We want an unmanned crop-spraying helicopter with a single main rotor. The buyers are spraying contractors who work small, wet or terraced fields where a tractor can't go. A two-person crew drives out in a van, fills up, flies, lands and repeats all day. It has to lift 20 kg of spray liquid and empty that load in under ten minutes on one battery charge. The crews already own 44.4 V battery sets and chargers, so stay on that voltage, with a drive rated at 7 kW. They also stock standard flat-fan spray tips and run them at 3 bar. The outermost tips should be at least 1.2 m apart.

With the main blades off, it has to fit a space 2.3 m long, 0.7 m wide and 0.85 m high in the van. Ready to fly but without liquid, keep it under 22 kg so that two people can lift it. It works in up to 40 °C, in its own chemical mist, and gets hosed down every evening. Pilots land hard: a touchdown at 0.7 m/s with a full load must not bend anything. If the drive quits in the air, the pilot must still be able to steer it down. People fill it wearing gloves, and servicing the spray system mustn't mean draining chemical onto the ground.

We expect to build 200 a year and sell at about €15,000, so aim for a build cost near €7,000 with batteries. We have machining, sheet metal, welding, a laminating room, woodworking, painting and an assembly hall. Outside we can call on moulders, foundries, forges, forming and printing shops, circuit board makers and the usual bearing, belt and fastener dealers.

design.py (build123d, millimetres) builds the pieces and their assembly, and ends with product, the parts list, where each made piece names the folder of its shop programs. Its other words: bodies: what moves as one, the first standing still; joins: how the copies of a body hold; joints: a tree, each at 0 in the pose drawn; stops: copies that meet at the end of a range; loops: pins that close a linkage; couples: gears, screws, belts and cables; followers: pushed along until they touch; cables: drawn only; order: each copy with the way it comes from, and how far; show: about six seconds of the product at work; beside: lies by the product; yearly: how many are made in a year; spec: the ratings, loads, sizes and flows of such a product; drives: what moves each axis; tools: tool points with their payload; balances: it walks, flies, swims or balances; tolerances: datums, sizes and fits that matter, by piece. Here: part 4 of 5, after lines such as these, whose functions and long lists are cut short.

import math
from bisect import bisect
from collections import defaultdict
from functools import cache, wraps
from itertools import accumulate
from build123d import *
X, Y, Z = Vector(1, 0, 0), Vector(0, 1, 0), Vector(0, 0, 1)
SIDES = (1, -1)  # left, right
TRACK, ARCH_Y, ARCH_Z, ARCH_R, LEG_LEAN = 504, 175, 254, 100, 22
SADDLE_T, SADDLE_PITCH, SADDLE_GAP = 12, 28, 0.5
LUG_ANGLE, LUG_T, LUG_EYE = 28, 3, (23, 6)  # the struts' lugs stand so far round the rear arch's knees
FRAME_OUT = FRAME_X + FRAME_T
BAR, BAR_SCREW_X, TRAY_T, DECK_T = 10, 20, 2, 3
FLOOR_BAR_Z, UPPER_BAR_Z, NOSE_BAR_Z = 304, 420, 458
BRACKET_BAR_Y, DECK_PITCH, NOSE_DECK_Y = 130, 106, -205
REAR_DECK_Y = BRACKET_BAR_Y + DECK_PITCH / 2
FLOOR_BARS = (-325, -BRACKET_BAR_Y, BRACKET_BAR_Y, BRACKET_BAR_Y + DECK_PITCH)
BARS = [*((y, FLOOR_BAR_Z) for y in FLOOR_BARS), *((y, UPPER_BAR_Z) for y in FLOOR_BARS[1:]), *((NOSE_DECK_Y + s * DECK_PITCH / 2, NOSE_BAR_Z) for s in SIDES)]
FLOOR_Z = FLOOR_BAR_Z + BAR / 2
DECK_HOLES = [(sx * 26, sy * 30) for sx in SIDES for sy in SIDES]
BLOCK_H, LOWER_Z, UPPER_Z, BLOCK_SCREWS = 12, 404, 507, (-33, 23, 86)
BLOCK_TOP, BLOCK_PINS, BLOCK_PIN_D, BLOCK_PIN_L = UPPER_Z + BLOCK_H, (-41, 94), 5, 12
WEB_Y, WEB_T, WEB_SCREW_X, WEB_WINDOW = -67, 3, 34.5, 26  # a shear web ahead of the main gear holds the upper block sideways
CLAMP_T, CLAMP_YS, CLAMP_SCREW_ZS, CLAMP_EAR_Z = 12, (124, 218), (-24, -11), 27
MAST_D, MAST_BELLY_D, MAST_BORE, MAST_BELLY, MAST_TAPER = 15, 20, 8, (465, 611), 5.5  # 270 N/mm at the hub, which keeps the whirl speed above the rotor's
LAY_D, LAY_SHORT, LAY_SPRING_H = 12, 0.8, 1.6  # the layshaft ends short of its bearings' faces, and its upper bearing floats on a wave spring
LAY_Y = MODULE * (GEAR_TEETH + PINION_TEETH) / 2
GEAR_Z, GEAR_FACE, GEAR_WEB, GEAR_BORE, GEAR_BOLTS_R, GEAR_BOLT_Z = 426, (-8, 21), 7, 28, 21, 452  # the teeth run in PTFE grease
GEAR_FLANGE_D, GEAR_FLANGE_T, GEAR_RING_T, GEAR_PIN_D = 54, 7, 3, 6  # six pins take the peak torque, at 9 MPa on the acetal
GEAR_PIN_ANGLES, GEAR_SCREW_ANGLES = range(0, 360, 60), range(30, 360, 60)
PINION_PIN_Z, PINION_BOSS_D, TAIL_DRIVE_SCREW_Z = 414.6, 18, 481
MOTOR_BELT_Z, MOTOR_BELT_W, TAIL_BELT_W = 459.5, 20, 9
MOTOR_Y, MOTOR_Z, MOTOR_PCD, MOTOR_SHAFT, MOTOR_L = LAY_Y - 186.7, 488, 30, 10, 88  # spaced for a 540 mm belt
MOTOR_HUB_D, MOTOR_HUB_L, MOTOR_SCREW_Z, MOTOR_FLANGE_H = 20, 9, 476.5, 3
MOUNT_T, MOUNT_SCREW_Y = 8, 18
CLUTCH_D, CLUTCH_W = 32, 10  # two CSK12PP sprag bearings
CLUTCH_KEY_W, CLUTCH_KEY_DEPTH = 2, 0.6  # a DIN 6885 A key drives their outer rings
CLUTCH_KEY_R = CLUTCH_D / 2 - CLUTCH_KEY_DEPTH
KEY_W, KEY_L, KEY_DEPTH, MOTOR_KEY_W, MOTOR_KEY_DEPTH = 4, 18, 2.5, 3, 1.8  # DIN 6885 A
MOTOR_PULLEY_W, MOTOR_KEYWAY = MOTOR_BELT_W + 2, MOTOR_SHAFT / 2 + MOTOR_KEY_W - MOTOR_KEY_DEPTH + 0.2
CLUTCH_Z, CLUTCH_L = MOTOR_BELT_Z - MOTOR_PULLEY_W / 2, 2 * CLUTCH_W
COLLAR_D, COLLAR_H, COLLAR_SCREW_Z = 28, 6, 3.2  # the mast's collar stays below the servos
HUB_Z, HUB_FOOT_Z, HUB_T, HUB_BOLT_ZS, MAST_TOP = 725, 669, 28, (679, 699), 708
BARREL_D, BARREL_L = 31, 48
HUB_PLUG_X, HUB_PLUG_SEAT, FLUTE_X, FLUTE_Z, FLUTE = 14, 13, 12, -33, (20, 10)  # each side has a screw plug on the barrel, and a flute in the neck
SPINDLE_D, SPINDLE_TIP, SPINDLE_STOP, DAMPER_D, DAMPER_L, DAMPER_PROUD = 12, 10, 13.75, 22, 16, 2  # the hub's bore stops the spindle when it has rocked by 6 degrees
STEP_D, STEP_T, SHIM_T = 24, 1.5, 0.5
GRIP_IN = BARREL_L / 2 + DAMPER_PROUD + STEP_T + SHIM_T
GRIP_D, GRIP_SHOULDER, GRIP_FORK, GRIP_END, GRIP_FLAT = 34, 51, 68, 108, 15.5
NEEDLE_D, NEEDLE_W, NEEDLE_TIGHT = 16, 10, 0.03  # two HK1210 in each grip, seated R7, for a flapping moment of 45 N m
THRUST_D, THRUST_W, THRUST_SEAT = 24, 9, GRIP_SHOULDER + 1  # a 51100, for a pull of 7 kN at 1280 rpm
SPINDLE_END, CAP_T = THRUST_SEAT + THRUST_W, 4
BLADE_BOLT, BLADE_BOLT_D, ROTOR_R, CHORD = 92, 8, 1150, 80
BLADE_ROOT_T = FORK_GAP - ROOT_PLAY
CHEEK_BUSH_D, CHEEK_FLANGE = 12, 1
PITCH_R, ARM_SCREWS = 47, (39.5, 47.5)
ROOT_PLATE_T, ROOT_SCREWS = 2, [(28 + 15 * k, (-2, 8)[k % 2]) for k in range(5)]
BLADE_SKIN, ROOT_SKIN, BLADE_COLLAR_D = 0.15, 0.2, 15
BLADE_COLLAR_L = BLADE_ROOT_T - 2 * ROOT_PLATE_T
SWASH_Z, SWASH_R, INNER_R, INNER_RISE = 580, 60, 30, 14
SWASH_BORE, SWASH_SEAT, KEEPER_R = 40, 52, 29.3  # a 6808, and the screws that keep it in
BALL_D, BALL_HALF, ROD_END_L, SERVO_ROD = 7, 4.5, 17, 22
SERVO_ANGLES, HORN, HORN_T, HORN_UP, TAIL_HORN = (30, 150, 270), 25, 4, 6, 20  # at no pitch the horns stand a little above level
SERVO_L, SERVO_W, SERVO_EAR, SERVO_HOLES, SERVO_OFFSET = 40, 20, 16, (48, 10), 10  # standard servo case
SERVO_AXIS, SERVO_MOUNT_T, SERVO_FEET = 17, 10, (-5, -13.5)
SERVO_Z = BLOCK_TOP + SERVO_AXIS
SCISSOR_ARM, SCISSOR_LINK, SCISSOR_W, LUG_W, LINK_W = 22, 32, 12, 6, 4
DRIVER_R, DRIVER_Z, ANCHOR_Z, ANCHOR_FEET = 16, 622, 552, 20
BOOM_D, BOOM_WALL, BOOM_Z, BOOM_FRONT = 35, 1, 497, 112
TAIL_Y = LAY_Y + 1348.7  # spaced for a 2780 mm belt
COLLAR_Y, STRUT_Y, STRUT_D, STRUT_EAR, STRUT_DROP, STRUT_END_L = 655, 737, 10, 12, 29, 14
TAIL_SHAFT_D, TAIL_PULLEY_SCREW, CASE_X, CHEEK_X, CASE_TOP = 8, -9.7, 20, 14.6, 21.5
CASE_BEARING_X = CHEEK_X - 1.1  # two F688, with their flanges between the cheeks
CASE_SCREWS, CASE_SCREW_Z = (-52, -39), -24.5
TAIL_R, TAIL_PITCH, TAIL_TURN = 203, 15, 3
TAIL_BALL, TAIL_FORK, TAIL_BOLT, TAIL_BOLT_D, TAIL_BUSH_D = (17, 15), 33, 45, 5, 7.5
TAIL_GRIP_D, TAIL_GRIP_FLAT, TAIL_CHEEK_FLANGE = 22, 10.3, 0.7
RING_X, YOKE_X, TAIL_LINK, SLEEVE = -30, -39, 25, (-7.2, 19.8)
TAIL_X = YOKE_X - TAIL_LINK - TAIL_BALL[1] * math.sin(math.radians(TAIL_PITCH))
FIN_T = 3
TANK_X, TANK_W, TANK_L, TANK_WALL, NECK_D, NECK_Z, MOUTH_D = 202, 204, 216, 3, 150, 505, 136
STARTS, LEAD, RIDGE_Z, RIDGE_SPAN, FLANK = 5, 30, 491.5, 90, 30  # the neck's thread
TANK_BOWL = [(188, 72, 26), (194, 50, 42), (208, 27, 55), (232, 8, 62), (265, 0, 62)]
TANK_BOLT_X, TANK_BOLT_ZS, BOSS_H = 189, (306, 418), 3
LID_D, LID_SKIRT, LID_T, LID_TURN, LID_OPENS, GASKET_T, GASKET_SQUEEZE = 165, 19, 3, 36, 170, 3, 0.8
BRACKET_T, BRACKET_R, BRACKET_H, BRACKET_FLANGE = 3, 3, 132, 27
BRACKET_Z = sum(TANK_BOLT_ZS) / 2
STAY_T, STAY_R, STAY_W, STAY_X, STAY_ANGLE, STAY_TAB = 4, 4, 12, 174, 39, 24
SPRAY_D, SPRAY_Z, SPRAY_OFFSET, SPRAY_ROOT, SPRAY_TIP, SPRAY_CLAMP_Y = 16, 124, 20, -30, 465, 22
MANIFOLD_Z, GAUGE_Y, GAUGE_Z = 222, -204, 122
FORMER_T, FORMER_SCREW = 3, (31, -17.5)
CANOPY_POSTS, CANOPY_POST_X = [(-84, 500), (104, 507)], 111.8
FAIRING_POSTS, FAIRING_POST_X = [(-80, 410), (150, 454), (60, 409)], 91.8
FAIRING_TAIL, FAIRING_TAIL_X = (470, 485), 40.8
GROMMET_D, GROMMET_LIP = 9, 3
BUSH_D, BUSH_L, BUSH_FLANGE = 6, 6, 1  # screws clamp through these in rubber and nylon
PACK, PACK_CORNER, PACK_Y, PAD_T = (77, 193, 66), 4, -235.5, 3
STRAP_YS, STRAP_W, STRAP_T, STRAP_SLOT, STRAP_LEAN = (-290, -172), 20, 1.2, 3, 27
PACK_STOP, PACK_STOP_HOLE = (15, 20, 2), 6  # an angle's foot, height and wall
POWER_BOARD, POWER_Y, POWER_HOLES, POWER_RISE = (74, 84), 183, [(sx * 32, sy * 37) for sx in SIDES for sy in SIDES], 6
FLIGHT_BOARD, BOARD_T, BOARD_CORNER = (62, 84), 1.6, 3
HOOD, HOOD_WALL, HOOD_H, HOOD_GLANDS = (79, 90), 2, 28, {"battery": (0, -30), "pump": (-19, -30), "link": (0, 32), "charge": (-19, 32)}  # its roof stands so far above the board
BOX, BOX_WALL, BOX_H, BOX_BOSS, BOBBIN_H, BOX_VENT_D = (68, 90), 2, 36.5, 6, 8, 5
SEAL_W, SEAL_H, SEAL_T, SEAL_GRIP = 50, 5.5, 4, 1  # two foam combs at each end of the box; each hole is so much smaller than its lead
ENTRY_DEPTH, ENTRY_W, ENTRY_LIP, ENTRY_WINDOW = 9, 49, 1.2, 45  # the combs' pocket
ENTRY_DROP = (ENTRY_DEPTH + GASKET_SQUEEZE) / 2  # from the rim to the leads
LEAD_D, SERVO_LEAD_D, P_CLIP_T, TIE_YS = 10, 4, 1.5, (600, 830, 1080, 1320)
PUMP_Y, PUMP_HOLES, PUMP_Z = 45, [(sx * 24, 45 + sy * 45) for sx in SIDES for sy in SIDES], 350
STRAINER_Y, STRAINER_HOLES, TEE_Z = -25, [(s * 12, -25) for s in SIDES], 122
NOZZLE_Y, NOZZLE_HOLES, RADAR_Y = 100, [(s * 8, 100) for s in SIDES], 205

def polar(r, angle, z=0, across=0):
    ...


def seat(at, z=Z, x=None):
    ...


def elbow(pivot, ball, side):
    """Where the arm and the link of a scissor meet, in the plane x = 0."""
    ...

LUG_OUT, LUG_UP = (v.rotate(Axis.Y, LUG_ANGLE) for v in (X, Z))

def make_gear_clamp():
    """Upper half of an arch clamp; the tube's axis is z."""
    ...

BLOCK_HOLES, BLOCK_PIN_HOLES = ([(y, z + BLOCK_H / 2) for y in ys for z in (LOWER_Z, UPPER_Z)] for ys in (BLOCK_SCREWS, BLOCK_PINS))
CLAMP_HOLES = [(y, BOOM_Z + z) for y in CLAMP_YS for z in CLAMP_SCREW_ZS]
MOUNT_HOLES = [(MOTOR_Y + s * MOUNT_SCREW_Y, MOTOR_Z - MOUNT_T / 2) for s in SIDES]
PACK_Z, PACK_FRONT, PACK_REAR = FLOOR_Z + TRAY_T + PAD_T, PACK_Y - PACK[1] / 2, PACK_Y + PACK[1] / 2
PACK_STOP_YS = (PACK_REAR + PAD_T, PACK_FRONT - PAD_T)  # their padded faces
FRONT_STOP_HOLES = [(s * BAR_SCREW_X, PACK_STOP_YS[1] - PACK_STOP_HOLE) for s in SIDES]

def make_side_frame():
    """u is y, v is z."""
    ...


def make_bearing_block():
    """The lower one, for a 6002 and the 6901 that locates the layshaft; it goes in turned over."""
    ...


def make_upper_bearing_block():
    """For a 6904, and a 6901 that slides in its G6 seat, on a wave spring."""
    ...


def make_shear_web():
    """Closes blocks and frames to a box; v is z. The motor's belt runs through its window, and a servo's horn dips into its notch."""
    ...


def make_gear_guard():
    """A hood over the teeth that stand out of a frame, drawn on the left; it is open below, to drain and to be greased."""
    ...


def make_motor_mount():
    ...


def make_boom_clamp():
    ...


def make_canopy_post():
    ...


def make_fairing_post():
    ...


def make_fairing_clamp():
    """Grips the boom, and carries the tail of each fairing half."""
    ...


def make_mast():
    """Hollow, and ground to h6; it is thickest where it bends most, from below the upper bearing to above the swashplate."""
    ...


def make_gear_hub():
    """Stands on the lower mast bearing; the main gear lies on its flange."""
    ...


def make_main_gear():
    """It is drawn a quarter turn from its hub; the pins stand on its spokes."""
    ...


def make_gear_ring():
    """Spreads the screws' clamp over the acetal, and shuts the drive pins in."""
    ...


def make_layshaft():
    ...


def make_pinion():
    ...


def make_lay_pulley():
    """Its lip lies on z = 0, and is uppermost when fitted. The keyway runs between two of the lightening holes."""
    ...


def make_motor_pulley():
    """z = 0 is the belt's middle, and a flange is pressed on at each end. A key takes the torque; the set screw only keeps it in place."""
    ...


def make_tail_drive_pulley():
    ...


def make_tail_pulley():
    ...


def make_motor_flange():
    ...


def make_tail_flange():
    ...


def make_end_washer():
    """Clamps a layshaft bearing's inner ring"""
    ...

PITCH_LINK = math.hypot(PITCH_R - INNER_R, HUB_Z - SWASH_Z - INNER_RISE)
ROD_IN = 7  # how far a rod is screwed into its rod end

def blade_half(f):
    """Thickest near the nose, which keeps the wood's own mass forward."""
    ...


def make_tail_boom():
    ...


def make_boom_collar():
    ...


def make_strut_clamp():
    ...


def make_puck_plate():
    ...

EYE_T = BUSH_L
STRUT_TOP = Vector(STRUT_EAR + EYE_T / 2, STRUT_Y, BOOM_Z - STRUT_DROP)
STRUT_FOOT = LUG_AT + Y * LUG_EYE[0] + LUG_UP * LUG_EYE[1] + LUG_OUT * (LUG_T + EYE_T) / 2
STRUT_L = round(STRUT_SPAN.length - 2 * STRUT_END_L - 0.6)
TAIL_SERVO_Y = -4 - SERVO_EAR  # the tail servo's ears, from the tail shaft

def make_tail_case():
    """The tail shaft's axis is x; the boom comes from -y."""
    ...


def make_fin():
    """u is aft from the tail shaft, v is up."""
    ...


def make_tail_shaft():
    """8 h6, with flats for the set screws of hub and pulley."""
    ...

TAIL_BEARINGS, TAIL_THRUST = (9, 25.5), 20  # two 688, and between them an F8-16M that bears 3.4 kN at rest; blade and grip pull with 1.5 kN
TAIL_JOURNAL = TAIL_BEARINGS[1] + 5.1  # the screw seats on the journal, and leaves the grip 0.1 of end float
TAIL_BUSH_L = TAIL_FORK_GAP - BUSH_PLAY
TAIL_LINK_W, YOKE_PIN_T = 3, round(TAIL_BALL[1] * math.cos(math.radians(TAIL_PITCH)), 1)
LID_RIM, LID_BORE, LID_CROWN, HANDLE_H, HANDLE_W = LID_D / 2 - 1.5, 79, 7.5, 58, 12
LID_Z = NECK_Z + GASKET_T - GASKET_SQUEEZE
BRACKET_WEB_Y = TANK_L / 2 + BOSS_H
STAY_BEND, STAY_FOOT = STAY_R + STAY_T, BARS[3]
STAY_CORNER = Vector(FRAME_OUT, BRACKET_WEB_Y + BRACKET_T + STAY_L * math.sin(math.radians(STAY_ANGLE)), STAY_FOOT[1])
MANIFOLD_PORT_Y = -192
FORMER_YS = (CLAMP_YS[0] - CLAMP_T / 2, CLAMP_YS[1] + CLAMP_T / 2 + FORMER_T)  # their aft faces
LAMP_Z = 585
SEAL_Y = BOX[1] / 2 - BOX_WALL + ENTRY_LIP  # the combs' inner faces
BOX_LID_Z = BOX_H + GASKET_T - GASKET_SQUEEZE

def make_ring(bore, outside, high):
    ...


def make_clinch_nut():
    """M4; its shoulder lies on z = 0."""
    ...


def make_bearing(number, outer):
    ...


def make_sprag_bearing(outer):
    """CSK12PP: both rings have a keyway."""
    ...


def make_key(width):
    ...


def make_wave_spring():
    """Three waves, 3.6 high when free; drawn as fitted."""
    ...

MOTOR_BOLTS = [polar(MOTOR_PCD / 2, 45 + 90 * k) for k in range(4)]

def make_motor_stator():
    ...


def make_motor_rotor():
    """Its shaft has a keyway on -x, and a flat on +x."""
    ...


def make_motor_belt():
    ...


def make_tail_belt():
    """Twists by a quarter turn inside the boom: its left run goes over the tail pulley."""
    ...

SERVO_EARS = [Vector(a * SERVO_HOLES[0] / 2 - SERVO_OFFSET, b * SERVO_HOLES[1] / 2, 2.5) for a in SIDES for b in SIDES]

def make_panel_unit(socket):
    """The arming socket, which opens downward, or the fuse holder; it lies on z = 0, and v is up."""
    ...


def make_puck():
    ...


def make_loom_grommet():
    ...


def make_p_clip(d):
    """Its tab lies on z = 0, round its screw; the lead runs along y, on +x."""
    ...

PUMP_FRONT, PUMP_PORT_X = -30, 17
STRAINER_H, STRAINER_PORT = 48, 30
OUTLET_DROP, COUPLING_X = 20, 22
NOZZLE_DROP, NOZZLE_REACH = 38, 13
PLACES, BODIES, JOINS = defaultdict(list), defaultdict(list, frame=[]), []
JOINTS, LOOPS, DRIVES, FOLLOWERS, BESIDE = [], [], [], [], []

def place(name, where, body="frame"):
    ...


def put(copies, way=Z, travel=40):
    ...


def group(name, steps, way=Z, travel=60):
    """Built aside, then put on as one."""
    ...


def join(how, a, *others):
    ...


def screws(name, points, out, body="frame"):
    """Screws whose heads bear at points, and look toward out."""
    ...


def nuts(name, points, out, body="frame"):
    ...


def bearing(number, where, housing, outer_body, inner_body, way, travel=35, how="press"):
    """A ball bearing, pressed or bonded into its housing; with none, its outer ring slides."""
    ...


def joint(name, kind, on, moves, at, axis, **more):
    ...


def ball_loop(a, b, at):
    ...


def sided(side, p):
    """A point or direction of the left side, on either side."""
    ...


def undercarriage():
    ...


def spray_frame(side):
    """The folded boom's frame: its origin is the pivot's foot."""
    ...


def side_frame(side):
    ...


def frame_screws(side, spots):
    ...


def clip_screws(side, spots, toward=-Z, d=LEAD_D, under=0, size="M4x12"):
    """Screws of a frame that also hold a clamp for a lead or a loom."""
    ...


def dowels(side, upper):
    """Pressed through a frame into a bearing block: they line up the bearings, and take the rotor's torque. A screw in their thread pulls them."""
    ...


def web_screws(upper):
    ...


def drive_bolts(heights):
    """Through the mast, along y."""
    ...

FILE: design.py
def reduction():
    """Lower block, main gear, mast and layshaft."""
    lower = place("Bearing block", Pos(Z=LOWER_Z + BLOCK_H) * Rot(Y=180))
    mast, shaft = place("Mast", Pos(), "rotor"), place("Layshaft", Pos(Y=LAY_Y), "layshaft")
    steps = [put(lower), bearing(6002, Pos(Z=LOWER_Z), lower, "frame", "rotor", -Z), bearing(6901, Pos(0, LAY_Y, LOWER_Z), lower, "frame", "layshaft", -Z)]
    hub = place("Gear hub", Pos(Z=GEAR_Z), "rotor")
    pins = [place(f"Dowel {GEAR_PIN_D}x{GEAR_FLANGE_T + GEAR_WEB}", Pos(polar(GEAR_BOLTS_R, a, GEAR_Z - GEAR_FLANGE_T)), "rotor") for a in GEAR_PIN_ANGLES]
    join("press", hub, *pins)
    gear = [put(hub), put(pins, Z, 15), put(place("Main gear", Pos(Z=GEAR_Z) * Rot(Z=90), "rotor")), put(place("Gear ring", Pos(Z=GEAR_Z + GEAR_WEB), "rotor"))]
    gear += [screws("Button screw M4x16", [polar(GEAR_BOLTS_R, a, GEAR_Z + GEAR_WEB + GEAR_RING_T) for a in GEAR_SCREW_ANGLES], Z, "rotor")]
    steps += [*group("main gear", gear), put(mast, Z, 70), *drive_bolts([GEAR_BOLT_Z])]
    steps += [put(place("Washer M10", Pos(Z=LOWER_Z - 2), "rotor"), -Z, 10), screws("Button screw M10x16", [Z * (LOWER_Z - 2)], -Z, "rotor")]

    pinion, pin = place("Pinion", Pos(Y=LAY_Y), "layshaft"), place(f"Dowel 4x{PINION_BOSS_D}", seat((-PINION_BOSS_D / 2, LAY_Y, PINION_PIN_Z), X), "layshaft")
    pulley = place("Lay pulley", Pos(0, LAY_Y, CLUTCH_Z + MOTOR_PULLEY_W) * Rot(X=180), "layshaft")
    clutch_key = place("Clutch key", seat((CLUTCH_KEY_R, LAY_Y, CLUTCH_Z + CLUTCH_W), X, Z), "layshaft")
    clutches = [[place(f"Sprag bearing {ring}", Pos(0, LAY_Y, CLUTCH_Z + k * CLUTCH_W), "layshaft") for ring in ("outer", "inner")] for k in range(2)]
    drive, ring = place("Tail drive pulley", Pos(0, LAY_Y, BOOM_Z), "layshaft"), place("Tail flange", Pos(0, LAY_Y, BOOM_Z + TAIL_BELT_W / 2 + 1), "layshaft")
    join("press", pin, pinion, shaft)
    key = place("Key", seat((LAY_D / 2 - KEY_DEPTH, LAY_Y, CLUTCH_Z + CLUTCH_W), X, Z), "layshaft")
    join("press", pulley, *(outer for outer, _ in clutches))
    join("glue", pulley, clutch_key)  # retaining compound keeps it in the open keyway
    join("press", drive, ring)
    freewheel = [put(pulley), put(clutch_key, -Z, 25), put(clutches[1], -Z, 25), put(clutches[0], -Z, 20)]
    lay = [put(shaft), put(pinion, -Z, 50), put(pin, X, 30), put(key, X, 15), *group("lay pulley", freewheel, Z, 90), *group("tail drive pulley", [put(drive), put(ring, Z, 20)], Z, 60)]
    lay += [screws("Set screw M4x5", [(LAY_D / 2 - 0.8 + 5, LAY_Y, TAIL_DRIVE_SCREW_Z)], X, "layshaft")]
    steps += [*group("layshaft", lay), put(place("End washer", Pos(0, LAY_Y, LOWER_Z - 2), "layshaft"), -Z, 10), screws("Cap screw M6x10", [(0, LAY_Y, LOWER_Z - 2)], -Z, "layshaft")]
    steps += [put(place("Shear web", seat(Y * WEB_Y, -Y, X)), -Y, 20), web_screws(False)]
    joint("main rotor", "hinge", "frame", "rotor", Z * UPPER_Z, -Z)
    joint("layshaft", "hinge", "frame", "layshaft", (0, LAY_Y, BOOM_Z), Z)
    return steps

def motor():
    """Its belt goes round the layshaft before the tail's does."""
    at, middle = Pos(0, MOTOR_Y, MOTOR_Z), Vector(0, MOTOR_Y, MOTOR_BELT_Z)
    mount, stator, rotor = place("Motor mount", at), place("Motor stator", at), place("Motor rotor", at, "motor")
    pulley, key = place("Motor pulley", seat(middle, -Z, -X), "motor"), place("Motor key", seat(middle - X * (MOTOR_SHAFT / 2 - MOTOR_KEY_DEPTH), -X, Z), "motor")
    rings = [place("Motor flange", seat(middle + s * Z * MOTOR_PULLEY_W / 2, s * Z), "motor") for s in SIDES]
    join("press", pulley, *rings)
    steps = [put(mount), put([stator, rotor], Z, 55), screws("Button screw M4x14", [p + Vector(0, MOTOR_Y, MOTOR_Z - MOUNT_T) for p in MOTOR_BOLTS], -Z), put(key, -X, 15)]
    steps += [*group("motor pulley", [put(pulley), put(rings[0], Z, 20), put(rings[1], -Z, 15)], -Z, 45), screws("Set screw M4x5", [(MOTOR_SHAFT / 2 - 0.6 + 5, MOTOR_Y, MOTOR_SCREW_Z)], X, "motor")]
    joint("motor", "hinge", "frame", "motor", at.position, Z)
    DRIVES.append({"joint": "main rotor", "by": [stator, rotor], "rated": 37, "peak": 46, "speed": 7700})  # 9 to 1; a full load hovers on 30 N m, and the peak is the controller's 200 A
    return [*group("motor", steps, X, 100), {"put": [place("Motor belt", Pos(Z=MOTOR_BELT_Z))], "in_place": "threaded"}, frame_screws(-1, MOUNT_HOLES[:1]), *clip_screws(-1, MOUNT_HOLES[1:])]


def servo(name, at, out, along, horn_turn, travel, rated, speed):
    """at: the output's axis, in the plane of the ears. The case runs against along."""
    frame = seat(at, out, along)
    foot = frame * Pos(-SERVO_OFFSET, -SERVO_AXIS, 0)
    kind = "Tail servo" if name == "tail servo" else "Servo"
    mount, case, output = place("Servo mount", foot), place(f"{kind} case", frame), place(f"{kind} output", frame * Rot(Z=horn_turn), name)
    joint(name, "hinge", "frame", name, at, -out, range=travel)
    DRIVES.append({"joint": name, "by": [case, output], "rated": rated, "peak": 2 * rated, "speed": speed})  # the peak is its stall torque
    feet = [(foot * Pos(u, SERVO_AXIS - SERVO_W / 2 - 0.3, -SERVO_MOUNT_T / 2)).position for u in SERVO_FEET]
    return [put(mount), screws("Sunk screw M3x12", feet, Z), put([case, output], Z, 35), screws("Button screw M3x10", [(frame * Pos(p)).position for p in SERVO_EARS], out)]


def upper_block():
    """It goes down between the finished frames with its three servos, once both belts lie round the layshaft; it comes out the same way when they are changed."""
    upper, floating = place("Upper bearing block", Pos(Z=UPPER_Z)), Pos(0, LAY_Y, BLOCK_TOP - 6)
    steps = [put(upper), bearing(6904, Pos(Z=BLOCK_TOP - 9), upper, "frame", "rotor", Z), put(place("Wave spring", floating * Pos(Z=-LAY_SPRING_H)), Z, 15), bearing(6901, floating, None, "frame", "layshaft", Z)]
    steps += [put(place("Mast collar", Pos(Z=BLOCK_TOP), "rotor")), *(screws("Set screw M3x4", [polar(MAST_BELLY_D / 2 + 4, a, BLOCK_TOP + COLLAR_SCREW_Z)], polar(1, a), "rotor") for a in (90, 210))]
    for k, a in enumerate(SERVO_ANGLES):
        steps += servo(f"servo {k + 1}", polar(SWASH_R - BALL_HALF - SERVO_EAR, a, SERVO_Z, HORN), polar(1, a), polar(1, a + 90), -HORN_UP, [-60, 47], 2, 460)
        steps += servo_link(k)[:-1]
    spots = BLOCK_HOLES[1::2]
    fixing = [*(dowels(s, True) for s in SIDES), frame_screws(1, spots), frame_screws(-1, spots[:-1]), *clip_screws(-1, spots[-1:], -Y, SERVO_LEAD_D), web_screws(True)]
    return [*group("upper block", steps, Z, 220), *fixing, put(place("End washer", Pos(0, LAY_Y, BLOCK_TOP), "layshaft"), Z, 10), screws("Cap screw M6x16", [(0, LAY_Y, BLOCK_TOP + 2)], Z, "layshaft")]


def ball_link_between(body, rod_name, ends, axis, way):
    """A rod with two rod ends and their jam nuts. ends: the ball's centre, the body that it is screwed to, where the screw's head looks, and the screw."""
    (a, body_a, _, _), (b, body_b, _, _) = ends
    run = (b - a).normalized()
    length = SERVO_ROD if rod_name == "Servo rod" else round(PITCH_LINK - 2 * (ROD_END_L - ROD_IN))
    steps = [put(place(rod_name, seat((a + b) / 2 + run * length / 2 * (1 if rod_name == "Servo rod" else -1), run), body))]
    for (at, on, _, _), toward in zip(ends, (run, -run)):
        steps.append(put(place("Jam nut M3", seat(at + toward * ROD_END_L, toward), body), -toward, 15))
        steps.append(put([place("Rod end", seat(at, axis, toward), body), place("Rod end ball", seat(at, axis), on)], -toward, 15))
    joint(body, "ball", body_a, body, a, run, range={"tilt": [-80, 80], "lean": [-80, 80], "turn": [-10, 10]})  # it swings freely about its screw, and 24 degrees across it
    ball_loop(body, body_b, b)
    return [*group(body, steps, way, 30), *(screws(screw, [at + out * BALL_HALF], out, on) for at, on, out, screw in ends)]


@cache
def servo_link(k):
    """It stays on its servo's horn; the last step screws it to the swashplate."""
    a, horn = SERVO_ANGLES[k], polar(HORN, 180 - HORN_UP)
    out = polar(1, a)
    ball, body = polar(SWASH_R, a, SERVO_Z + horn.Y, HORN + horn.X), f"servo {k + 1}"
    ends = [(ball, body, out, "Cap screw M3x16"), (polar(SWASH_R, a, SWASH_Z), "fixed ring", out, "Cap screw M3x16")]
    nut = put(place("Jam nut M3", seat(ball - out * (BALL_HALF + HORN_T), -out), body), Z, 15)  # it locks the screw behind the horn
    return [nut, *ball_link_between(f"servo link {k + 1}", "Servo rod", ends, out, out)]


def scissor(name, on, pivot, ring, ball, side, out):
    """An arm and a link that let a ring rise and tilt, but not turn on the body that they hang from."""
    knee, arm, link = elbow(pivot, ball, side), f"{name} arm", f"{name} link"
    fork, bar = place("Scissor arm", seat(pivot, X, knee - pivot), arm), place("Scissor link", seat(knee, X, ball - knee), link)
    race, inner = place("Link race", seat(ball, X), link), place("Link ball", seat(ball, X), ring)
    pins = [place("Dowel 3x12", seat(p - X * SCISSOR_W / 2, X), arm) for p in (knee, pivot)]
    join("press", fork, *pins)
    join("press", bar, race)
    joint(arm, "hinge", on, arm, pivot, X)  # the ring bounds both hinges, so they have no range of their own
    joint(link, "hinge", arm, link, knee, X)
    ball_loop(link, ring, ball)
    steps = [put(bar), put([race, inner], X, 15), put(fork, pivot - knee, 20), put(pins[0], X, 20)]
    return [*group(name, steps, Y, 50), put(pins[1], X, 20), screws("Cap screw M3x16", [ball + out * BALL_HALF], out, ring)]


def swashplate():
    """The pitch arms trail, so it goes down for more lift: 10.6 mm give 13 degrees of pitch, and 13 degrees of tilt give 8 of cyclic, of which the flight board uses 4."""
    centre = Z * SWASH_Z
    steps = [put(place("Scissor anchor", seat((0, LAY_Y, BLOCK_TOP), -Y, X))), screws("Cap screw M3x12", [(s * ANCHOR_FEET, LAY_Y, BLOCK_TOP + 5) for s in SIDES], Z)]
    turning, fixed = place("Turning ring", Pos(centre), "turning ring"), place("Fixed ring", Pos(centre), "fixed ring")
    socket, ball = place("Swash ball socket", Pos(centre), "turning ring"), place("Swash ball", Pos(centre), "swash ball")
    join("press", turning, socket)
    keepers = [polar(KEEPER_R, a, SWASH_Z + 3.5) for a in SERVO_ANGLES]
    rings = [put(fixed), bearing(6808, Pos(Z=SWASH_Z - 3.5), fixed, "fixed ring", "turning ring", Z), put([place("Wide washer", Pos(p), "fixed ring") for p in keepers], Z, 10)]
    rings += [screws("Button screw M3x6", [p + Z * 0.8 for p in keepers], Z, "fixed ring"), put(turning, Z, 25), put([socket, ball], -Z, 20)]
    join("glue", turning, "Bearing 6808 inner-1")  # retaining compound
    joint("collective", "slide", "rotor", "swash ball", centre, Z, range=[-11, 11])
    joint("cyclic", "ball", "swash ball", "turning ring", centre, Z, range={"tilt": [-15, 15], "lean": [-15, 15], "turn": [-8, 8]})
    joint("swash bearing", "hinge", "turning ring", "fixed ring", centre, Z)
    collar = place("Driver collar", Pos(Z=DRIVER_Z), "rotor")
    join("clamp", collar, "Mast-1")
    steps += [*group("swashplate", rings, Z, 150), put(collar, Z, 110), screws("Cap screw M3x14", [(7, -14.5, DRIVER_Z)], X, "rotor")]
    steps += [servo_link(k)[-1] for k in range(len(SERVO_ANGLES))]
    steps += scissor("driver", "rotor", Vector(0, DRIVER_R, DRIVER_Z), "turning ring", Vector(0, INNER_R, SWASH_Z + INNER_RISE), 1, X)
    return steps + scissor("guide", "frame", Vector(0, LAY_Y, ANCHOR_Z), "fixed ring", Vector(0, SWASH_R, SWASH_Z), -1, -X)


def cheek_bushes(name, grip, body, bolt, flat):
    bushes = [place(name, seat(bolt + s * flat, s * flat), body) for s in SIDES]
    join("press", grip, *bushes)
    return [put(bush, s * flat, 12) for s, bush in zip(SIDES, bushes)]


def rotor_head():
    centre = Z * HUB_Z
    hub, spindle = place("Hub", Pos(centre), "rotor"), place("Spindle", seat(centre, Y), "rotor")
    dampers = [place("Damper", seat(centre + s * Y * (BARREL_L / 2 - DAMPER_L), s * Y), "rotor") for s in SIDES]
    for damper in dampers:
        join("press", damper, hub, spindle)
    head, links = [put(hub), put(dampers[0], Y, 25), put(dampers[1], -Y, 25), put(spindle, Y, 100)], []
    for s in SIDES:
        head += [put(place("Washer M6", seat(centre + s * X * HUB_PLUG_X, s * X), "rotor"), s * X, 10), screws("Cover screw M6x8", [centre + s * X * (HUB_PLUG_X + 1.6)], s * X, "rotor")]
    for k, s in enumerate(SIDES):
        body, out, trail = f"grip {k + 1}", -s * Y, s * X
        frame = seat(centre, out, trail)
        along = lambda r: frame * Pos(Z=r)
        grip, arm = place("Grip", frame, body), place("Pitch arm", seat(centre, -Z, trail), body)
        needles = [[place("Needle cup", along(r), body), place("Needle cage", along(r), "rotor")] for r in (GRIP_SHOULDER - NEEDLE_W, GRIP_IN)]
        join("press", grip, *(cup for cup, _ in needles))
        parts = [put(grip), *(put(pair, -out, 35) for pair in needles)]
        parts += [put(arm, trail, 15), screws("Cap screw M3x12", [centre + trail * (GRIP_FLAT + 5) + out * r for r in ARM_SCREWS], trail, body)]
        thrust = [place("Thrust race", along(THRUST_SEAT), body), place("Thrust washer", along(THRUST_SEAT), "rotor")]
        head += [put(place("Step washer", along(BARREL_L / 2 + DAMPER_PROUD), "rotor"), out, 50), put(place("Grip shim", along(GRIP_IN - SHIM_T), "rotor"), out, 50), *group(body, parts, out, 70)]
        head += [put(thrust, out, 65), put(place("Cap washer", along(SPINDLE_END), "rotor"), out, 60)]
        head += [{**screws("Cap screw M6x16", [centre + out * (SPINDLE_END + CAP_T)], out, "rotor"), "travel": 70}]
        bolt, flange_top = centre + out * BLADE_BOLT, Z * (GRIP_FLAT + CHEEK_FLANGE)
        head += [*cheek_bushes("Cheek bush", grip, body, bolt, Z * GRIP_FLAT), screws("Blade bolt M8x45", [bolt - flange_top], -Z, body), nuts("Lock nut M8", [bolt + flange_top], Z, body)]
        joint(f"blade pitch {k + 1}", "hinge", "rotor", body, centre + out * GRIP_SHOULDER, -out, range=[-11, 21])  # collective -3 to 13, and cyclic 8 either way
        ends = [(centre + trail * PITCH_R, body, -out, "Cap screw M3x16"), (trail * INNER_R + Z * (SWASH_Z + INNER_RISE), "turning ring", out, "Cap screw M3x16")]
        links += ball_link_between(f"pitch link {k + 1}", "Pitch rod", ends, Y, trail)
    return [*group("rotor head", head, Z, 60), *drive_bolts(HUB_BOLT_ZS), *links]


def tail_rotor():
    """All that turns with the tail shaft, and the pitch ring."""
    centre = Vector(0, TAIL_Y, BOOM_Z)
    up, aft = (v.rotate(Axis.X, -TAIL_TURN) for v in (Z, Y))
    body = "tail rotor"
    sleeve, yoke = place("Pitch sleeve", seat(centre + X * RING_X, -X), "pitch slider"), place("Pitch yoke", seat(centre + X * YOKE_X, -X, up), "pitch slider")
    ring = place("Pitch ring", seat(centre + X * RING_X, -X, -Y), "pitch ring")
    join("press", sleeve, yoke)
    slider = [put(ring), bearing(6800, seat(centre + X * (RING_X + 2.5), -X), ring, "pitch ring", "pitch slider", -X, how="glue"), put(sleeve, X, 25), put(yoke, -X, 20)]
    join("press", sleeve, *slider[1]["put"][1:])
    middle = centre + X * TAIL_X
    hub = place("Tail hub", seat(middle, up, aft), body)
    rotor, balls, blades = [put(hub)], [], []
    joint("tail pitch slider", "turn-slide", body, "pitch slider", centre + X * RING_X, X, range={"slide": [-7.7, 2.4], "turn": [-4, 4]})
    joint("pitch ring", "hinge", "pitch slider", "pitch ring", centre + X * RING_X, X)
    for k, s in enumerate(SIDES):
        grip_body, link_body, out = f"tail grip {k + 1}", f"tail link {k + 1}", s * up
        lead = s * aft * math.cos(math.radians(TAIL_PITCH)) + X * math.sin(math.radians(TAIL_PITCH))
        frame, face = seat(middle, out, lead), out.cross(lead)
        grip = place("Tail grip", frame, grip_body)
        near, far = TAIL_BEARINGS
        thrust = [place("Tail thrust race", frame * Pos(Z=TAIL_THRUST), grip_body), place("Tail thrust washer", frame * Pos(Z=TAIL_THRUST), body)]
        parts = [put(grip), bearing(688, frame * Pos(Z=near), grip, grip_body, body, -out), put(thrust, out), put(place("Shim ring", frame * Pos(Z=far - 0.5), body), out)]
        rotor += [*group(grip_body, [*parts, bearing(688, frame * Pos(Z=far), None, grip_body, body, out)], out, 30), put(place("Washer M5", frame * Pos(Z=TAIL_JOURNAL), body), out, 30)]
        rotor += [{**screws("Button screw M5x10", [middle + out * (TAIL_JOURNAL + 1)], out, body), "travel": 35}]
        bolt = middle + out * TAIL_BOLT
        blade, bush = place("Tail blade", frame, grip_body), place("Tail bush", seat(bolt - face * TAIL_BUSH_L / 2, face), grip_body)
        join("glue", blade, bush)
        flange_top = face * (TAIL_GRIP_FLAT + TAIL_CHEEK_FLANGE)
        blades += [*cheek_bushes("Tail cheek bush", grip, grip_body, bolt, face * TAIL_GRIP_FLAT), *group(f"tail blade {k + 1}", [put(blade), put(bush, face, 12)], out, 25)]
        blades += [screws("Blade bolt M5x30", [bolt - flange_top], -face, grip_body), nuts("Lock nut M5", [bolt + flange_top], face, grip_body)]  # the nut is outboard, clear of the servo
        ball = middle + out * TAIL_BALL[0] + lead * TAIL_BALL[1]
        pivot = centre + X * YOKE_X + out * TAIL_BALL[0] + s * aft * YOKE_PIN_T
        link, pin = place("Tail link", seat(pivot, s * aft, -X), link_body), place("Dowel 2x8", seat(pivot - s * aft * 4, s * aft), "pitch slider")
        race, inner = place("Link race", seat(ball, s * aft), link_body), place("Link ball", seat(ball, lead), grip_body)
        join("press", link, race)
        join("press", yoke, pin)
        balls += [{"group": link_body, "steps": [put(link), put([race, inner], s * aft, 15)]}, {"put": ["@" + link_body], "path": [tuple(X * 3), tuple(out * 50)]}]
        balls += [put(pin, s * aft, 15), screws("Cap screw M3x14", [ball + lead * BALL_HALF], lead, grip_body)]
        joint(f"tail pitch {k + 1}", "hinge", body, grip_body, middle + out * TAIL_BALL[0], -out, range=[-15 - TAIL_PITCH, 25 - TAIL_PITCH])
        joint(link_body, "hinge", "pitch slider", link_body, pivot, s * aft)
        ball_loop(link_body, grip_body, ball)
    at = Vector(RING_X, TAIL_Y + TAIL_SERVO_Y, BOOM_Z + CASE_TOP + SERVO_AXIS)
    pin_at = Vector(RING_X, TAIL_Y - 3, at.Z - TAIL_HORN)
    LOOPS.append({"between": ["tail servo", "pitch ring"], "type": "slot", "at": tuple(pin_at - Y * 3), "axis": (0, 1, 0), "along": (0, 0, 1)})
    control = [*servo("tail servo", at, Y, -X, 90, [-22.5, 6.8], 1, 750), put(place("Horn pin", seat(pin_at, -Y), "pitch ring"), -Y, 15)]
    return [*group("pitch slider", slider, -X, 60), *group("tail rotor", rotor, -X, 40), screws("Set screw M3x4", [middle + aft * (TAIL_SHAFT_D / 2 - 0.6 + 4)], aft, body), *balls, *blades, *control]


def tail():
    centre, aft = Vector(0, TAIL_Y, BOOM_Z), Y.rotate(Axis.X, -TAIL_TURN)
    on_boom = lambda y: seat((0, y, BOOM_Z), -Y, X)
    clamps = [place("Boom clamp", on_boom(y)) for y in CLAMP_YS]
    boom, collar = place("Tail boom", seat((0, BOOM_FRONT, BOOM_Z), Y)), place("Boom collar", seat((0, COLLAR_Y, BOOM_Z), Y))
    brace, carrier, case = place("Strut clamp", on_boom(STRUT_Y)), place("Fairing clamp", on_boom(FAIRING_TAIL[0])), place("Tail case", Pos(centre))
    shaft, pulley = (place(name, seat(centre, X, aft), "tail rotor") for name in ("Tail shaft", "Tail pulley"))
    ring = place("Tail flange", seat(centre + X * (TAIL_BELT_W / 2 + 1), X), "tail rotor")
    join("clamp", boom, *clamps, brace, carrier, case)
    join("glue", boom, collar)
    join("press", pulley, ring)
    gearbox = [put(case)]
    for s in SIDES:
        gearbox.append({"put": bearing("F688", seat(centre + s * X * CASE_BEARING_X, s * X), case, "frame", "tail rotor", X)["put"], "path": [tuple(-s * X * 8), (0, 35, 0)]})
    joint("tail rotor", "hinge", "frame", "tail rotor", centre, -X)
    deck = BOOM_Z + BOOM_D / 2 + 6.5
    plate, puck = place("Puck plate", Pos(0, STRUT_Y, deck)), place("Satellite puck", Pos(0, STRUT_Y, deck + TRAY_T))
    join("glue", plate, puck)  # foam tape
    tube = [put(boom), put(collar, -Y, 600), put(brace, Y, 700), put(plate), screws("Button screw M3x8", [(s * 12.5, STRUT_Y, deck + TRAY_T) for s in SIDES], Z), put(puck)]
    tube += [put(carrier, -Y, 400), screws("Cap screw M4x20", [(10, FAIRING_TAIL[0], BOOM_Z - CLAMP_EAR_Z)], X)]
    tube += [*group("tail case", gearbox, Y, 40), put(place("Fin", seat(centre + X * CASE_X, X, Y)), X, 20)]
    tube += [screws("Cap screw M3x35", [centre + Vector(CASE_X + FIN_T, y, CASE_SCREW_Z) for y in CASE_SCREWS], X)]
    steps = [put(clamps, X, 100), frame_screws(-1, CLAMP_HOLES), *group("tail", tube, Y, 150)]
    steps += [*group("tail pulley", [put(pulley), put(ring, X, 15)], Y, 40), {"put": [place("Tail belt", Pos(0, LAY_Y, BOOM_Z))], "in_place": "threaded"}, put(shaft, -X, 60)]
    steps += [screws("Set screw M3x5", [centre + X * TAIL_PULLEY_SCREW + aft * (TAIL_SHAFT_D / 2 - 0.6 + 5)], aft, "tail rotor")]
    return [*steps, screws("Cap screw M4x20", [(10, y, BOOM_Z + CLAMP_EAR_Z) for y in CLAMP_YS], X)]  # the boom is drawn aft to tension its belt, then clamped


def struts():
    steps = []
    for side in SIDES:
        top, foot, out = (sided(side, p) for p in (STRUT_TOP, STRUT_FOOT, LUG_OUT))
        run = (foot - top).normalized()
        tube = place("Strut", seat((top + foot) / 2 - run * STRUT_L / 2, run))
        ends = [place("Strut head", seat(top, side * X, run - X * run.X)), place("Strut foot", seat(foot, -out, out * run.dot(out) - run))]
        join("glue", tube, *ends)
        bushes = [put(place("Collar bush", seat(eye + way * EYE_T / 2, way)), way, 12) for eye, way in ((top, side * X), (foot, out))]
        steps += group(f"strut {side}", [put(tube), put(ends[0], -run, 35), put(ends[1], run, 35), *bushes], side * X, 30)
        steps += [screws("Cap screw M4x16", [foot + out * (EYE_T / 2 + BUSH_FLANGE)], out), nuts("Lock nut M4", [foot - out * (EYE_T / 2 + LUG_T)], -out)]
    across = X * (STRUT_EAR + EYE_T + BUSH_FLANGE)
    ear = Vector(0, STRUT_Y, BOOM_Z - STRUT_DROP)
    return [*steps, screws("Cap screw M4x45", [ear + across], X), nuts("Lock nut M4", [ear - across], -X)]


def tray(name, where, bars, thickness, way=Z, later=()):
    """A plate on its cross bars, or hung under them."""
    plate = place(name, where)
    heads = [Vector(s * BAR_SCREW_X, y, z) + way * (BAR / 2 + thickness) for y, z in bars if (y, z) not in later for s in SIDES]
    return plate, [put(plate), put([place("Cross bar", Pos(0, y, z)) for y, z in bars], -way, 15), screws("Button screw M3x8", heads, way)]


def stop_pad(on, y, z, way):
    pad = place("Stop pad", seat((0, y, z), way, X))
    join("glue", on, pad)  # self-adhesive
    return put(pad, way, 10)


def pack_stops():
    top, (_, high, wall) = FLOOR_Z + TRAY_T, PACK_STOP
    stops = [place("Pack stop", seat((0, y, top), Z, s * X)) for s, y in zip(SIDES, PACK_STOP_YS)]
    steps = [put(stops), *(stop_pad(stop, y, top + high - BAR / 2 - 1, -s * Y) for stop, s, y in zip(stops, SIDES, PACK_STOP_YS))]
    heads = [(x, y, top + wall) for x, y in [(s * BAR_SCREW_X, FLOOR_BARS[1]) for s in SIDES] + FRONT_STOP_HOLES]
    return [*steps, screws("Button screw M3x10", heads, Z), nuts("Lock nut M3", [(x, y, FLOOR_Z) for x, y in FRONT_STOP_HOLES], -Z)]


HOOD_TOP = FLOOR_Z + TRAY_T + POWER_RISE + BOARD_T + HOOD_H


def power_hood():
    """The backup pack rides on its roof."""
    hood, backup = place("Power hood", Pos(0, POWER_Y, HOOD_TOP - HOOD_H)), place("Backup pack", Pos(0, POWER_Y + 1, HOOD_TOP))
    join("glue", hood, backup)  # foam tape
    spots, heads = ([Vector(x, POWER_Y + y, HOOD_TOP) for x, y in row] for row in (HOOD_GLANDS.values(), POWER_HOLES))
    parts = [put(hood), put([place("Gland", Pos(p)) for p in spots], Z, 15), nuts("Gland nut", [p - Z * HOOD_WALL for p in spots], -Z), put(backup)]
    steps = [put(place("Hood gasket", Pos(0, POWER_Y, FLOOR_Z + TRAY_T))), put(place("Power board", Pos(0, POWER_Y, HOOD_TOP - HOOD_H - BOARD_T))), *group("power hood", parts)]
    return [*steps, put([place("Sealing washer", Pos(p)) for p in heads], Z, 10), screws("Button screw M3x35", [p + Z for p in heads], Z)]


def floor():
    top = FLOOR_Z + TRAY_T
    plate, steps = tray("Floor", Pos(Z=FLOOR_Z), BARS[:4], TRAY_T, later=BARS[1:2])
    posts = [place("Standoff", Pos(x, POWER_Y + y, FLOOR_Z)) for x, y in POWER_HOLES]
    pads = [place("Battery pad", Pos(s * 26, PACK_Y + 9, top)) for s in SIDES]
    radar = place("Height radar", Pos(0, RADAR_Y, FLOOR_Z) * Rot(Y=180))
    join("press", plate, *posts)
    join("glue", plate, *pads, radar)  # self-adhesive
    strainer, tee = place("Strainer", Pos(0, STRAINER_Y, FLOOR_Z)), place("Suction tee", Pos(0, STRAINER_Y, TEE_Z))
    nozzle, cap = place("Belly nozzle", Pos(0, NOZZLE_Y, FLOOR_Z)), place("Nozzle cap", Pos(0, NOZZLE_Y, FLOOR_Z - NOZZLE_DROP))
    join("press", strainer, tee)  # pushed in past an O-ring and a collet
    join("press", nozzle, cap)  # a bayonet with its sealing ring
    steps += [put(posts, -Z, 15), put(pads), put([radar, strainer, nozzle], -Z), screws("Button screw M3x8", [(x, y, top) for x, y in STRAINER_HOLES + NOZZLE_HOLES], Z), put([tee, cap], -Z, 25)]
    steps += [put(place("Pump", Pos())), screws("Button screw M3x8", [(x, y, FLOOR_Z) for x, y in PUMP_HOLES], -Z), put(place("Flow meter", seat((PUMP_PORT_X, PUMP_FRONT, PUMP_Z), -Y)), -Y, 20)]
    return group("floor", steps + pack_stops() + power_hood(), X, 100)


def upper_bar():
    """It stops the upper pack."""
    y, z = BARS[4]
    bar = place("Cross bar", Pos(0, y, z))
    return group("upper bar", [put(bar), stop_pad(bar, y - BAR / 2, z, -Y)], X, 100)


NOSE_DECK_Z, REAR_DECK_Z = NOSE_BAR_Z + BAR / 2 + DECK_T, UPPER_BAR_Z - BAR / 2


def decks():
    """Each comes out of the finished frame on its four screws: one upward, one aft, where the looms' service loops let it be opened and plugged."""
    _, nose = tray("Deck", Pos(0, NOSE_DECK_Y, NOSE_DECK_Z - DECK_T), BARS[7:], DECK_T)
    nose += [put(place("Motor controller", Pos(0, NOSE_DECK_Y, NOSE_DECK_Z))), screws("Cap screw M3x6", [(x, NOSE_DECK_Y + y, NOSE_DECK_Z + 3) for x, y in DECK_HOLES], Z)]
    deck, rear = tray("Deck", Pos(0, REAR_DECK_Y, REAR_DECK_Z - DECK_T), BARS[5:7], DECK_T, -Z)
    radios = [place(name, Pos(0, REAR_DECK_Y + y, REAR_DECK_Z - DECK_T) * Rot(Y=180)) for name, y in (("Receiver", -26), ("Radio modem", 20))]
    join("glue", deck, *radios)  # foam tape
    base = Pos(0, REAR_DECK_Y, REAR_DECK_Z + BOBBIN_H)
    tub, patch = place("Avionics box", base), place("Vent patch", base * Rot(Y=180))
    join("glue", tub, patch)  # self-adhesive
    rear += [put(radios, -Z), put([place("Bobbin", Pos(x, REAR_DECK_Y + y, REAR_DECK_Z)) for x, y in DECK_HOLES], Z, 15), *group("avionics box", [put(tub), put(patch, -Z, 10)], Z, 30)]
    sunk = (SEAL_H - ENTRY_DEPTH + ENTRY_DROP) / 3  # the squeeze is shared between floor, joint and gasket
    combs = [[place(name, base * Pos(0, s * (SEAL_Y + SEAL_T / 2), BOX_H - ENTRY_DROP) * Rot(X=90 * half) * Pos(0, -sunk, -SEAL_T / 2)) for name, s in (("Front comb", -1), ("Rear comb", 1))] for half in (-1, 1)]
    lid, gasket = place("Avionics lid", base * Pos(Z=BOX_LID_Z)), place("Box gasket", base * Pos(Z=BOX_LID_Z - GASKET_T))
    join("glue", lid, gasket)  # self-adhesive
    join("glue", tub, *combs[0])  # the lower combs are stuck in, and stay while the leads are laid
    heads = [(base * Pos(x, y, BOX_LID_Z + BOX_WALL)).position for x, y in DECK_HOLES]
    rear += [put(place("Flight board", base * Pos(Z=BOX_BOSS))), *(put(pair, Z, 15) for pair in combs), *group("avionics lid", [put(lid), put(gasket, -Z)], Z, 40)]
    rear += [put([place("Sealing washer", Pos(p)) for p in heads], Z, 10), screws("Cap screw M3x45", [p + Z for p in heads], Z)]
    return [*group("controller deck", nose, Z, 80), *group("avionics deck", rear, Y, 130)]


BRACKET_BARS = [bar for bar in BARS if abs(bar[0]) == BRACKET_BAR_Y]


def brackets(side):
    ears = [place("Tank bracket", seat((side * FRAME_OUT, s * BRACKET_WEB_Y, BRACKET_Z), s * Y, side * X)) for s in SIDES]
    return [put(ears, side * X, 30), screws("Cap screw M4x14", [(side * (FRAME_OUT + BRACKET_T), y, z) for y, z in BRACKET_BARS], side * X)]


def tank(side):
    frame = Pos(X=side * TANK_X) * Rot(Z=90 - 90 * side)
    jug, outlet = place("Tank", frame), place("Tank outlet", frame * Pos(Z=TANK_BOWL[0][0]))
    plug = place("Hose plug", frame * seat((-COUPLING_X, 0, TANK_BOWL[0][0] - OUTLET_DROP), -X))
    steps, bolts = [put(jug), put([outlet, plug], -Z, 15)], []
    for s in SIDES:
        spots = [Vector(side * TANK_BOLT_X, s * TANK_L / 2, z) for z in TANK_BOLT_ZS]
        bosses = [place("Tank boss", seat(p, s * Y)) for p in spots]
        join("weld", jug, *bosses)  # spin-welded
        steps.append(put(bosses, s * Y, 20))
        bolts.append(screws("Cap screw M5x16" if s > 0 else "Cap screw M5x12", [p + s * Y * (BOSS_H + BRACKET_T + STAY_T * (s > 0)) for p in spots], s * Y))
    join("weld", jug, outlet)  # spin-welded
    body, axis = f"{'left' if side > 0 else 'right'} lid", Vector(side * TANK_X, 0, NECK_Z)
    under = Pos(axis.X, 0, LID_Z) * Rot(Z=90 - side * (90 - LID_TURN))
    lid, vent, gasket = (place(name, under * Pos(Z=z), body) for name, z in (("Lid", 0), ("Lid vent", LID_CROWN), ("Lid gasket", -GASKET_T)))
    join("press", lid, vent, gasket)
    joint(body, "screw", "frame", body, axis, Z, pitch=LEAD, range=[0, LID_OPENS], comes_out=True, holds_by=[gasket, jug])
    top = [{"group": body, "steps": [put(lid), put(vent, Z, 15), put(gasket, -Z, 25)]}, {"put": ["@" + body], "path": [(0, 0, LEAD * LID_OPENS / 360), (0, 0, 30)], "lead": LEAD, "at": tuple(axis)}]
    along = sided(side, polar(1, -STAY_ANGLE))
    stay = place(f"{'Left' if side > 0 else 'Right'} tank stay", seat(sided(side, STAY_CORNER), side * Z.cross(along), along))
    foot = screws("Cap screw M4x14", [(side * (FRAME_OUT + STAY_T), *STAY_FOOT)], side * X)
    return [*group(f"tank {side}", steps + top, side * X, 130), bolts[1], put(stay, side * X + Y * 0.2, 40), bolts[0], foot]


def cover_seats(side, spots, reach):
    return [seat((side * reach, y, z), side * X) for y, z in spots]


def grommets(side, seats):
    return put([place("Grommet", at) for at in seats], side * X, 15)


def rear_cowl():
    shell, lamp = place("Cowl", Pos()), place("Status lamp", seat((0, FORMER_YS[1], LAMP_Z), Y, X))
    formers = [place(name, seat(Y * y, -Y, X)) for name, y in zip(("Front former", "Rear former"), FORMER_YS)]
    join("glue", shell, *formers)  # solvent cement
    join("glue", formers[1], lamp)  # foam tape
    heads = [(FORMER_YS[0] - FORMER_T, -Y), (FORMER_YS[1], Y)]
    steps = group("cowl", [put(shell), put(formers, -Z, 100), put(lamp, Y, 20)], Z, 170)
    for (y, out), s in ((head, s) for head in heads for s in SIDES):
        screw = place("Button screw M3x10", seat((s * FORMER_SCREW[0], y, BOOM_Z + FORMER_SCREW[1]), out))
        steps.append({"put": [screw], "path": [tuple(out * 22), (s * 40, 0, 0)]})
    return steps


def fairings():
    steps = []
    for side, hand in zip(SIDES, ("Left", "Right")):
        seats = cover_seats(side, FAIRING_POSTS, FAIRING_POST_X) + cover_seats(side, [FAIRING_TAIL], FAIRING_TAIL_X)
        flanges = [at * Pos(Z=BUSH_L - GROMMET_LIP) for at in seats]
        half = [put(place(f"{hand} fairing", Pos())), grommets(side, seats), put([place("Collar bush", at) for at in flanges], side * X, 15)]
        steps += [*group(f"{hand} fairing", half, side * X, 200), screws("Cover screw M4x16", [at.position + side * X * BUSH_FLANGE for at in flanges], side * X)]
    return steps


def batteries_and_canopy():
    packs = [place("Battery", Pos(0, PACK_Y, PACK_Z + k * (PACK[2] + PAD_T))) for k in range(2)]
    pads = [place("Battery pad", Pos(s * 22, PACK_Y, PACK_Z + PACK[2])) for s in SIDES]
    join("glue", packs[0], *pads)  # self-adhesive
    straps = [place("Battery strap", Pos(0, y, FLOOR_Z)) for y in STRAP_YS]
    for strap in straps:
        join("tie", strap, "Side frame-1", "Side frame-2", packs[1])  # hook and loop
    halves = [place(f"{hand} canopy", Pos()) for hand in ("Left", "Right")]
    tapes = [place(name, Pos()) for name in ("Keel tape", "Crown tape")]
    for tape in tapes:
        join("glue", tape, *halves)  # epoxy
    seats = {s: cover_seats(s, CANOPY_POSTS, CANOPY_POST_X) for s in SIDES}
    hood = [put(halves[0]), put(halves[1], -X, 30), {"put": tapes, "in_place": "poured"}, *(grommets(s, seats[s]) for s in SIDES)]
    fasteners = [put([place(name, at * Pos(Z=BUSH_L - GROMMET_LIP)) for name in ("Canopy ferrule", "Canopy screw")], s * X, 20) for s in SIDES for at in seats[s]]
    plug = place("Arming plug", PLACES["Arming socket"][0])
    join("press", plug, "Arming socket-1")  # held by its sprung contacts
    lower = [{"group": "lower pack", "steps": [put(packs[0]), put(pads, Z, 10)]}, {"put": ["@lower pack"], "path": [(0, 0, PACK_STOP[1] - 1), (0, -220, 0)]}]
    return [*lower, put(packs[1], -Y, 220), {"put": straps, "in_place": "wound"}, *group("canopy", hood, -Y, 480), *fasteners, put(plug, -Z, 15)]


BLADES_LAID = (-560, -670)

def main_blades():
    steps, rest, rise = [], ROOT_SCREWS[-1][0] + 1.5, BLADE_ROOT_T / 2 + 2.2  # each lies on its last screw's head, and on its tip
    droop = math.degrees(math.atan((rise - blade_half(0.22) - BLADE_SKIN) / (ROTOR_R - BLADE_BOLT - rest)))
    for k, x in enumerate(BLADES_LAID):
        frame = Pos(x, 80, 0) * Rot(Z=90) * Rot(Y=droop) * Pos(-rest, 0, rise)
        blade, weight, filling, laminate, strip = (place(name, frame) for name in ("Main blade", "Nose weight", "Nose filling", "Blade skin", "Erosion strip"))
        bush = place("Blade bush", frame)
        plates = [place("Root plate", frame * Pos(Z=z)) for z in (BLADE_COLLAR_L / 2, -BLADE_ROOT_T / 2)]
        join("glue", blade, bush, weight, filling, laminate)  # epoxy
        join("glue", laminate, strip, *plates)
        up = Plane(frame).z_dir
        tops, feet = ([(frame * Pos(*p, s * BLADE_ROOT_T / 2)).position for p in ROOT_SCREWS] for s in SIDES)
        parts = [put(blade), put(weight, up, 15), {"put": [filling], "in_place": "poured"}, put(bush, up, 25), {"put": [laminate], "in_place": "poured"}, put(plates[0], up, 10), put(plates[1], -up, 10)]
        parts += [screws("Button screw M4x25", feet, -up), nuts("Lock nut M4", tops, up), put(strip, -Plane(frame).y_dir, 20)]
        BESIDE.extend(copy for part in parts for copy in part["put"])
        steps += group(f"blade {k + 1}", parts)
    return steps


def boom_barb(side):
    frame = spray_frame(side)
    return ("left boom" if side > 0 else "right boom"), (frame * Pos(side * SPRAY_OFFSET, SPRAY_ROOT - 19, SPRAY_Z)).position, -Plane(frame).y_dir


# Each hose tail's body, its tip, and the way that it points
BARBS = {
    **{("boom", s): boom_barb(s) for s in SIDES},
    **{("outlet", s): ("frame", Vector(s * 36, MANIFOLD_PORT_Y, MANIFOLD_Z), s * X) for s in SIDES},
    **{("tank", s): ("frame", Vector(s * (TANK_X - COUPLING_X - 19), 0, TANK_BOWL[0][0] - OUTLET_DROP), -s * X) for s in SIDES},
    **{("tee", s): ("frame", Vector(s * 30, STRAINER_Y, TEE_Z), s * X) for s in SIDES},
    "strainer": ("frame", Vector(0, STRAINER_Y - 29, FLOOR_Z - STRAINER_PORT), -Y),
    "pump": ("frame", Vector(-PUMP_PORT_X, PUMP_FRONT - 16, PUMP_Z), -Y),
    "meter": ("frame", Vector(PUMP_PORT_X, PUMP_FRONT - 38, PUMP_Z), -Y),
    "inlet": ("frame", Vector(0, SADDLE_PITCH / 2 + 27 - ARCH_Y, MANIFOLD_Z), Y),
    "belly outlet": ("frame", Vector(-36, 2 - ARCH_Y, MANIFOLD_Z), -X),
    "belly": ("frame", Vector(0, NOZZLE_Y - 26, FLOOR_Z - 22), -Y),
}


def clips_and_ties():
    clips = [place("Hose clip", seat(tip - way * 10, way, Z), body) for body, tip, way in BARBS.values()]
    ties = [place("Cable tie", seat((0, y, BOOM_Z), -Y, X)) for y in TIE_YS]
    join("tie", "Tail boom-1", *ties)
    return [{"put": clips, "in_place": "threaded"}, {"put": ties, "in_place": "tied"}]


for side in SIDES:
    for y in (-ARCH_Y, ARCH_Y):
        place("Gear clamp", seat((FRAME_OUT if side > 0 else -FRAME_OUT - SADDLE_T, y, ARCH_Z), X, Y))

# Every screw that goes into metal is set with thread-locking compound. Cap screws are of class 12.9, button screws of 10.9.
ORDER = [
    *reduction(), *side_frame(-1), dowels(-1, False), frame_screws(-1, BLOCK_HOLES[::2]), *motor(), *tail(),
    *floor(), *upper_bar(), frame_screws(-1, BARS[:1]),
    *side_frame(1), dowels(1, False), frame_screws(1, BLOCK_HOLES[::2] + CLAMP_HOLES + MOUNT_HOLES[:1] + BARS[:1]), *clip_screws(1, MOUNT_HOLES[1:]),
    *decks(), frame_screws(1, BARS[6:]), frame_screws(-1, BARS[6:7]), *clip_screws(-1, BARS[7:]), *brackets(-1), *brackets(1), *upper_block(),
    *undercarriage(), *struts(), *swashplate(), *rear_cowl(), *rotor_head(), *tail_rotor(),
    *fairings(), *tank(1), *tank(-1), *clips_and_ties(), *batteries_and_canopy(), *main_blades(),
]

if __name__ == "__main__":
    assembly = Compound(children=[
        *[at * make_gear_clamp() for at in PLACES["Gear clamp"]],  # Gear clamp
        PLACES["Bearing block"][0] * make_bearing_block(),  # Bearing block-1
        PLACES["Upper bearing block"][0] * make_upper_bearing_block(),  # Upper bearing block-1
        PLACES["Shear web"][0] * make_shear_web(),  # Shear web-1
        PLACES["Mast"][0] * make_mast(),  # Mast-1
        PLACES["Layshaft"][0] * make_layshaft(),  # Layshaft-1
        PLACES["Bearing 6002 outer"][0] * make_bearing(6002, True),  # Bearing 6002 outer-1
        PLACES["Bearing 6002 inner"][0] * make_bearing(6002, False),  # Bearing 6002 inner-1
        PLACES["Bearing 6904 outer"][0] * make_bearing(6904, True),  # Bearing 6904 outer-1
        PLACES["Bearing 6904 inner"][0] * make_bearing(6904, False),  # Bearing 6904 inner-1
        *[at * make_bearing(6901, True) for at in PLACES["Bearing 6901 outer"]],  # Bearing 6901 outer
        *[at * make_bearing(6901, False) for at in PLACES["Bearing 6901 inner"]],  # Bearing 6901 inner
        PLACES["Wave spring"][0] * make_wave_spring(),  # Wave spring-1
        PLACES["Gear hub"][0] * make_gear_hub(),  # Gear hub-1
        PLACES["Main gear"][0] * make_main_gear(),  # Main gear-1
        PLACES["Gear ring"][0] * make_gear_ring(),  # Gear ring-1
        PLACES["Washer M10"][0] * make_ring(10.5, 20, 2),  # Washer M10-1
        PLACES["Pinion"][0] * make_pinion(),  # Pinion-1
        PLACES["Lay pulley"][0] * make_lay_pulley(),  # Lay pulley-1
        *[at * make_sprag_bearing(True) for at in PLACES["Sprag bearing outer"]],  # Sprag bearing outer
        *[at * make_sprag_bearing(False) for at in PLACES["Sprag bearing inner"]],  # Sprag bearing inner
        PLACES["Tail drive pulley"][0] * make_tail_drive_pulley(),  # Tail drive pulley-1
        *[at * make_tail_flange() for at in PLACES["Tail flange"]],  # Tail flange
        PLACES["Key"][0] * make_key(KEY_W),  # Key-1
        PLACES["Clutch key"][0] * make_key(CLUTCH_KEY_W),  # Clutch key-1
        *[at * make_end_washer() for at in PLACES["End washer"]],  # End washer
        *[at * make_side_frame() for at in PLACES["Side frame"]],  # Side frame
        *[at * make_canopy_post() for at in PLACES["Canopy post"]],  # Canopy post
        *[at * make_fairing_post() for at in PLACES["Fairing post"]],  # Fairing post
        PLACES["Arming socket"][0] * make_panel_unit(True),  # Arming socket-1
        *[at * make_loom_grommet() for at in PLACES["Loom grommet"]],  # Loom grommet
        *[at * make_gear_guard() for at in PLACES["Gear guard"]],  # Gear guard
        *[at * make_clinch_nut() for at in PLACES["Clinch nut"]],  # Clinch nut
        *[at * make_p_clip(LEAD_D) for at in PLACES["Lead clamp"]],  # Lead clamp
        *[at * make_p_clip(SERVO_LEAD_D) for at in PLACES["Servo lead clamp"]],  # Servo lead clamp
        *[at * make_boom_clamp() for at in PLACES["Boom clamp"]],  # Boom clamp
        PLACES["Tail boom"][0] * make_tail_boom(),  # Tail boom-1
        PLACES["Boom collar"][0] * make_boom_collar(),  # Boom collar-1
        PLACES["Strut clamp"][0] * make_strut_clamp(),  # Strut clamp-1
        PLACES["Fairing clamp"][0] * make_fairing_clamp(),  # Fairing clamp-1
        PLACES["Tail case"][0] * make_tail_case(),  # Tail case-1
        PLACES["Tail shaft"][0] * make_tail_shaft(),  # Tail shaft-1
        PLACES["Tail pulley"][0] * make_tail_pulley(),  # Tail pulley-1
        *[at * make_bearing("F688", True) for at in PLACES["Bearing F688 outer"]],  # Bearing F688 outer
        *[at * make_bearing("F688", False) for at in PLACES["Bearing F688 inner"]],  # Bearing F688 inner
        PLACES["Puck plate"][0] * make_puck_plate(),  # Puck plate-1
        PLACES["Satellite puck"][0] * make_puck(),  # Satellite puck-1
        PLACES["Fin"][0] * make_fin(),  # Fin-1
        PLACES["Tail belt"][0] * make_tail_belt(),  # Tail belt-1
        PLACES["Motor mount"][0] * make_motor_mount(),  # Motor mount-1
        PLACES["Motor stator"][0] * make_motor_stator(),  # Motor stator-1
        PLACES["Motor rotor"][0] * make_motor_rotor(),  # Motor rotor-1
        PLACES["Motor pulley"][0] * make_motor_pulley(),  # Motor pulley-1
        *[at * make_motor_flange() for at in PLACES["Motor flange"]],  # Motor flange
        PLACES["Motor key"][0] * make_key(MOTOR_KEY_W),  # Motor key-1
        PLACES["Motor belt"][0] * make_motor_belt(),  # Motor belt-1
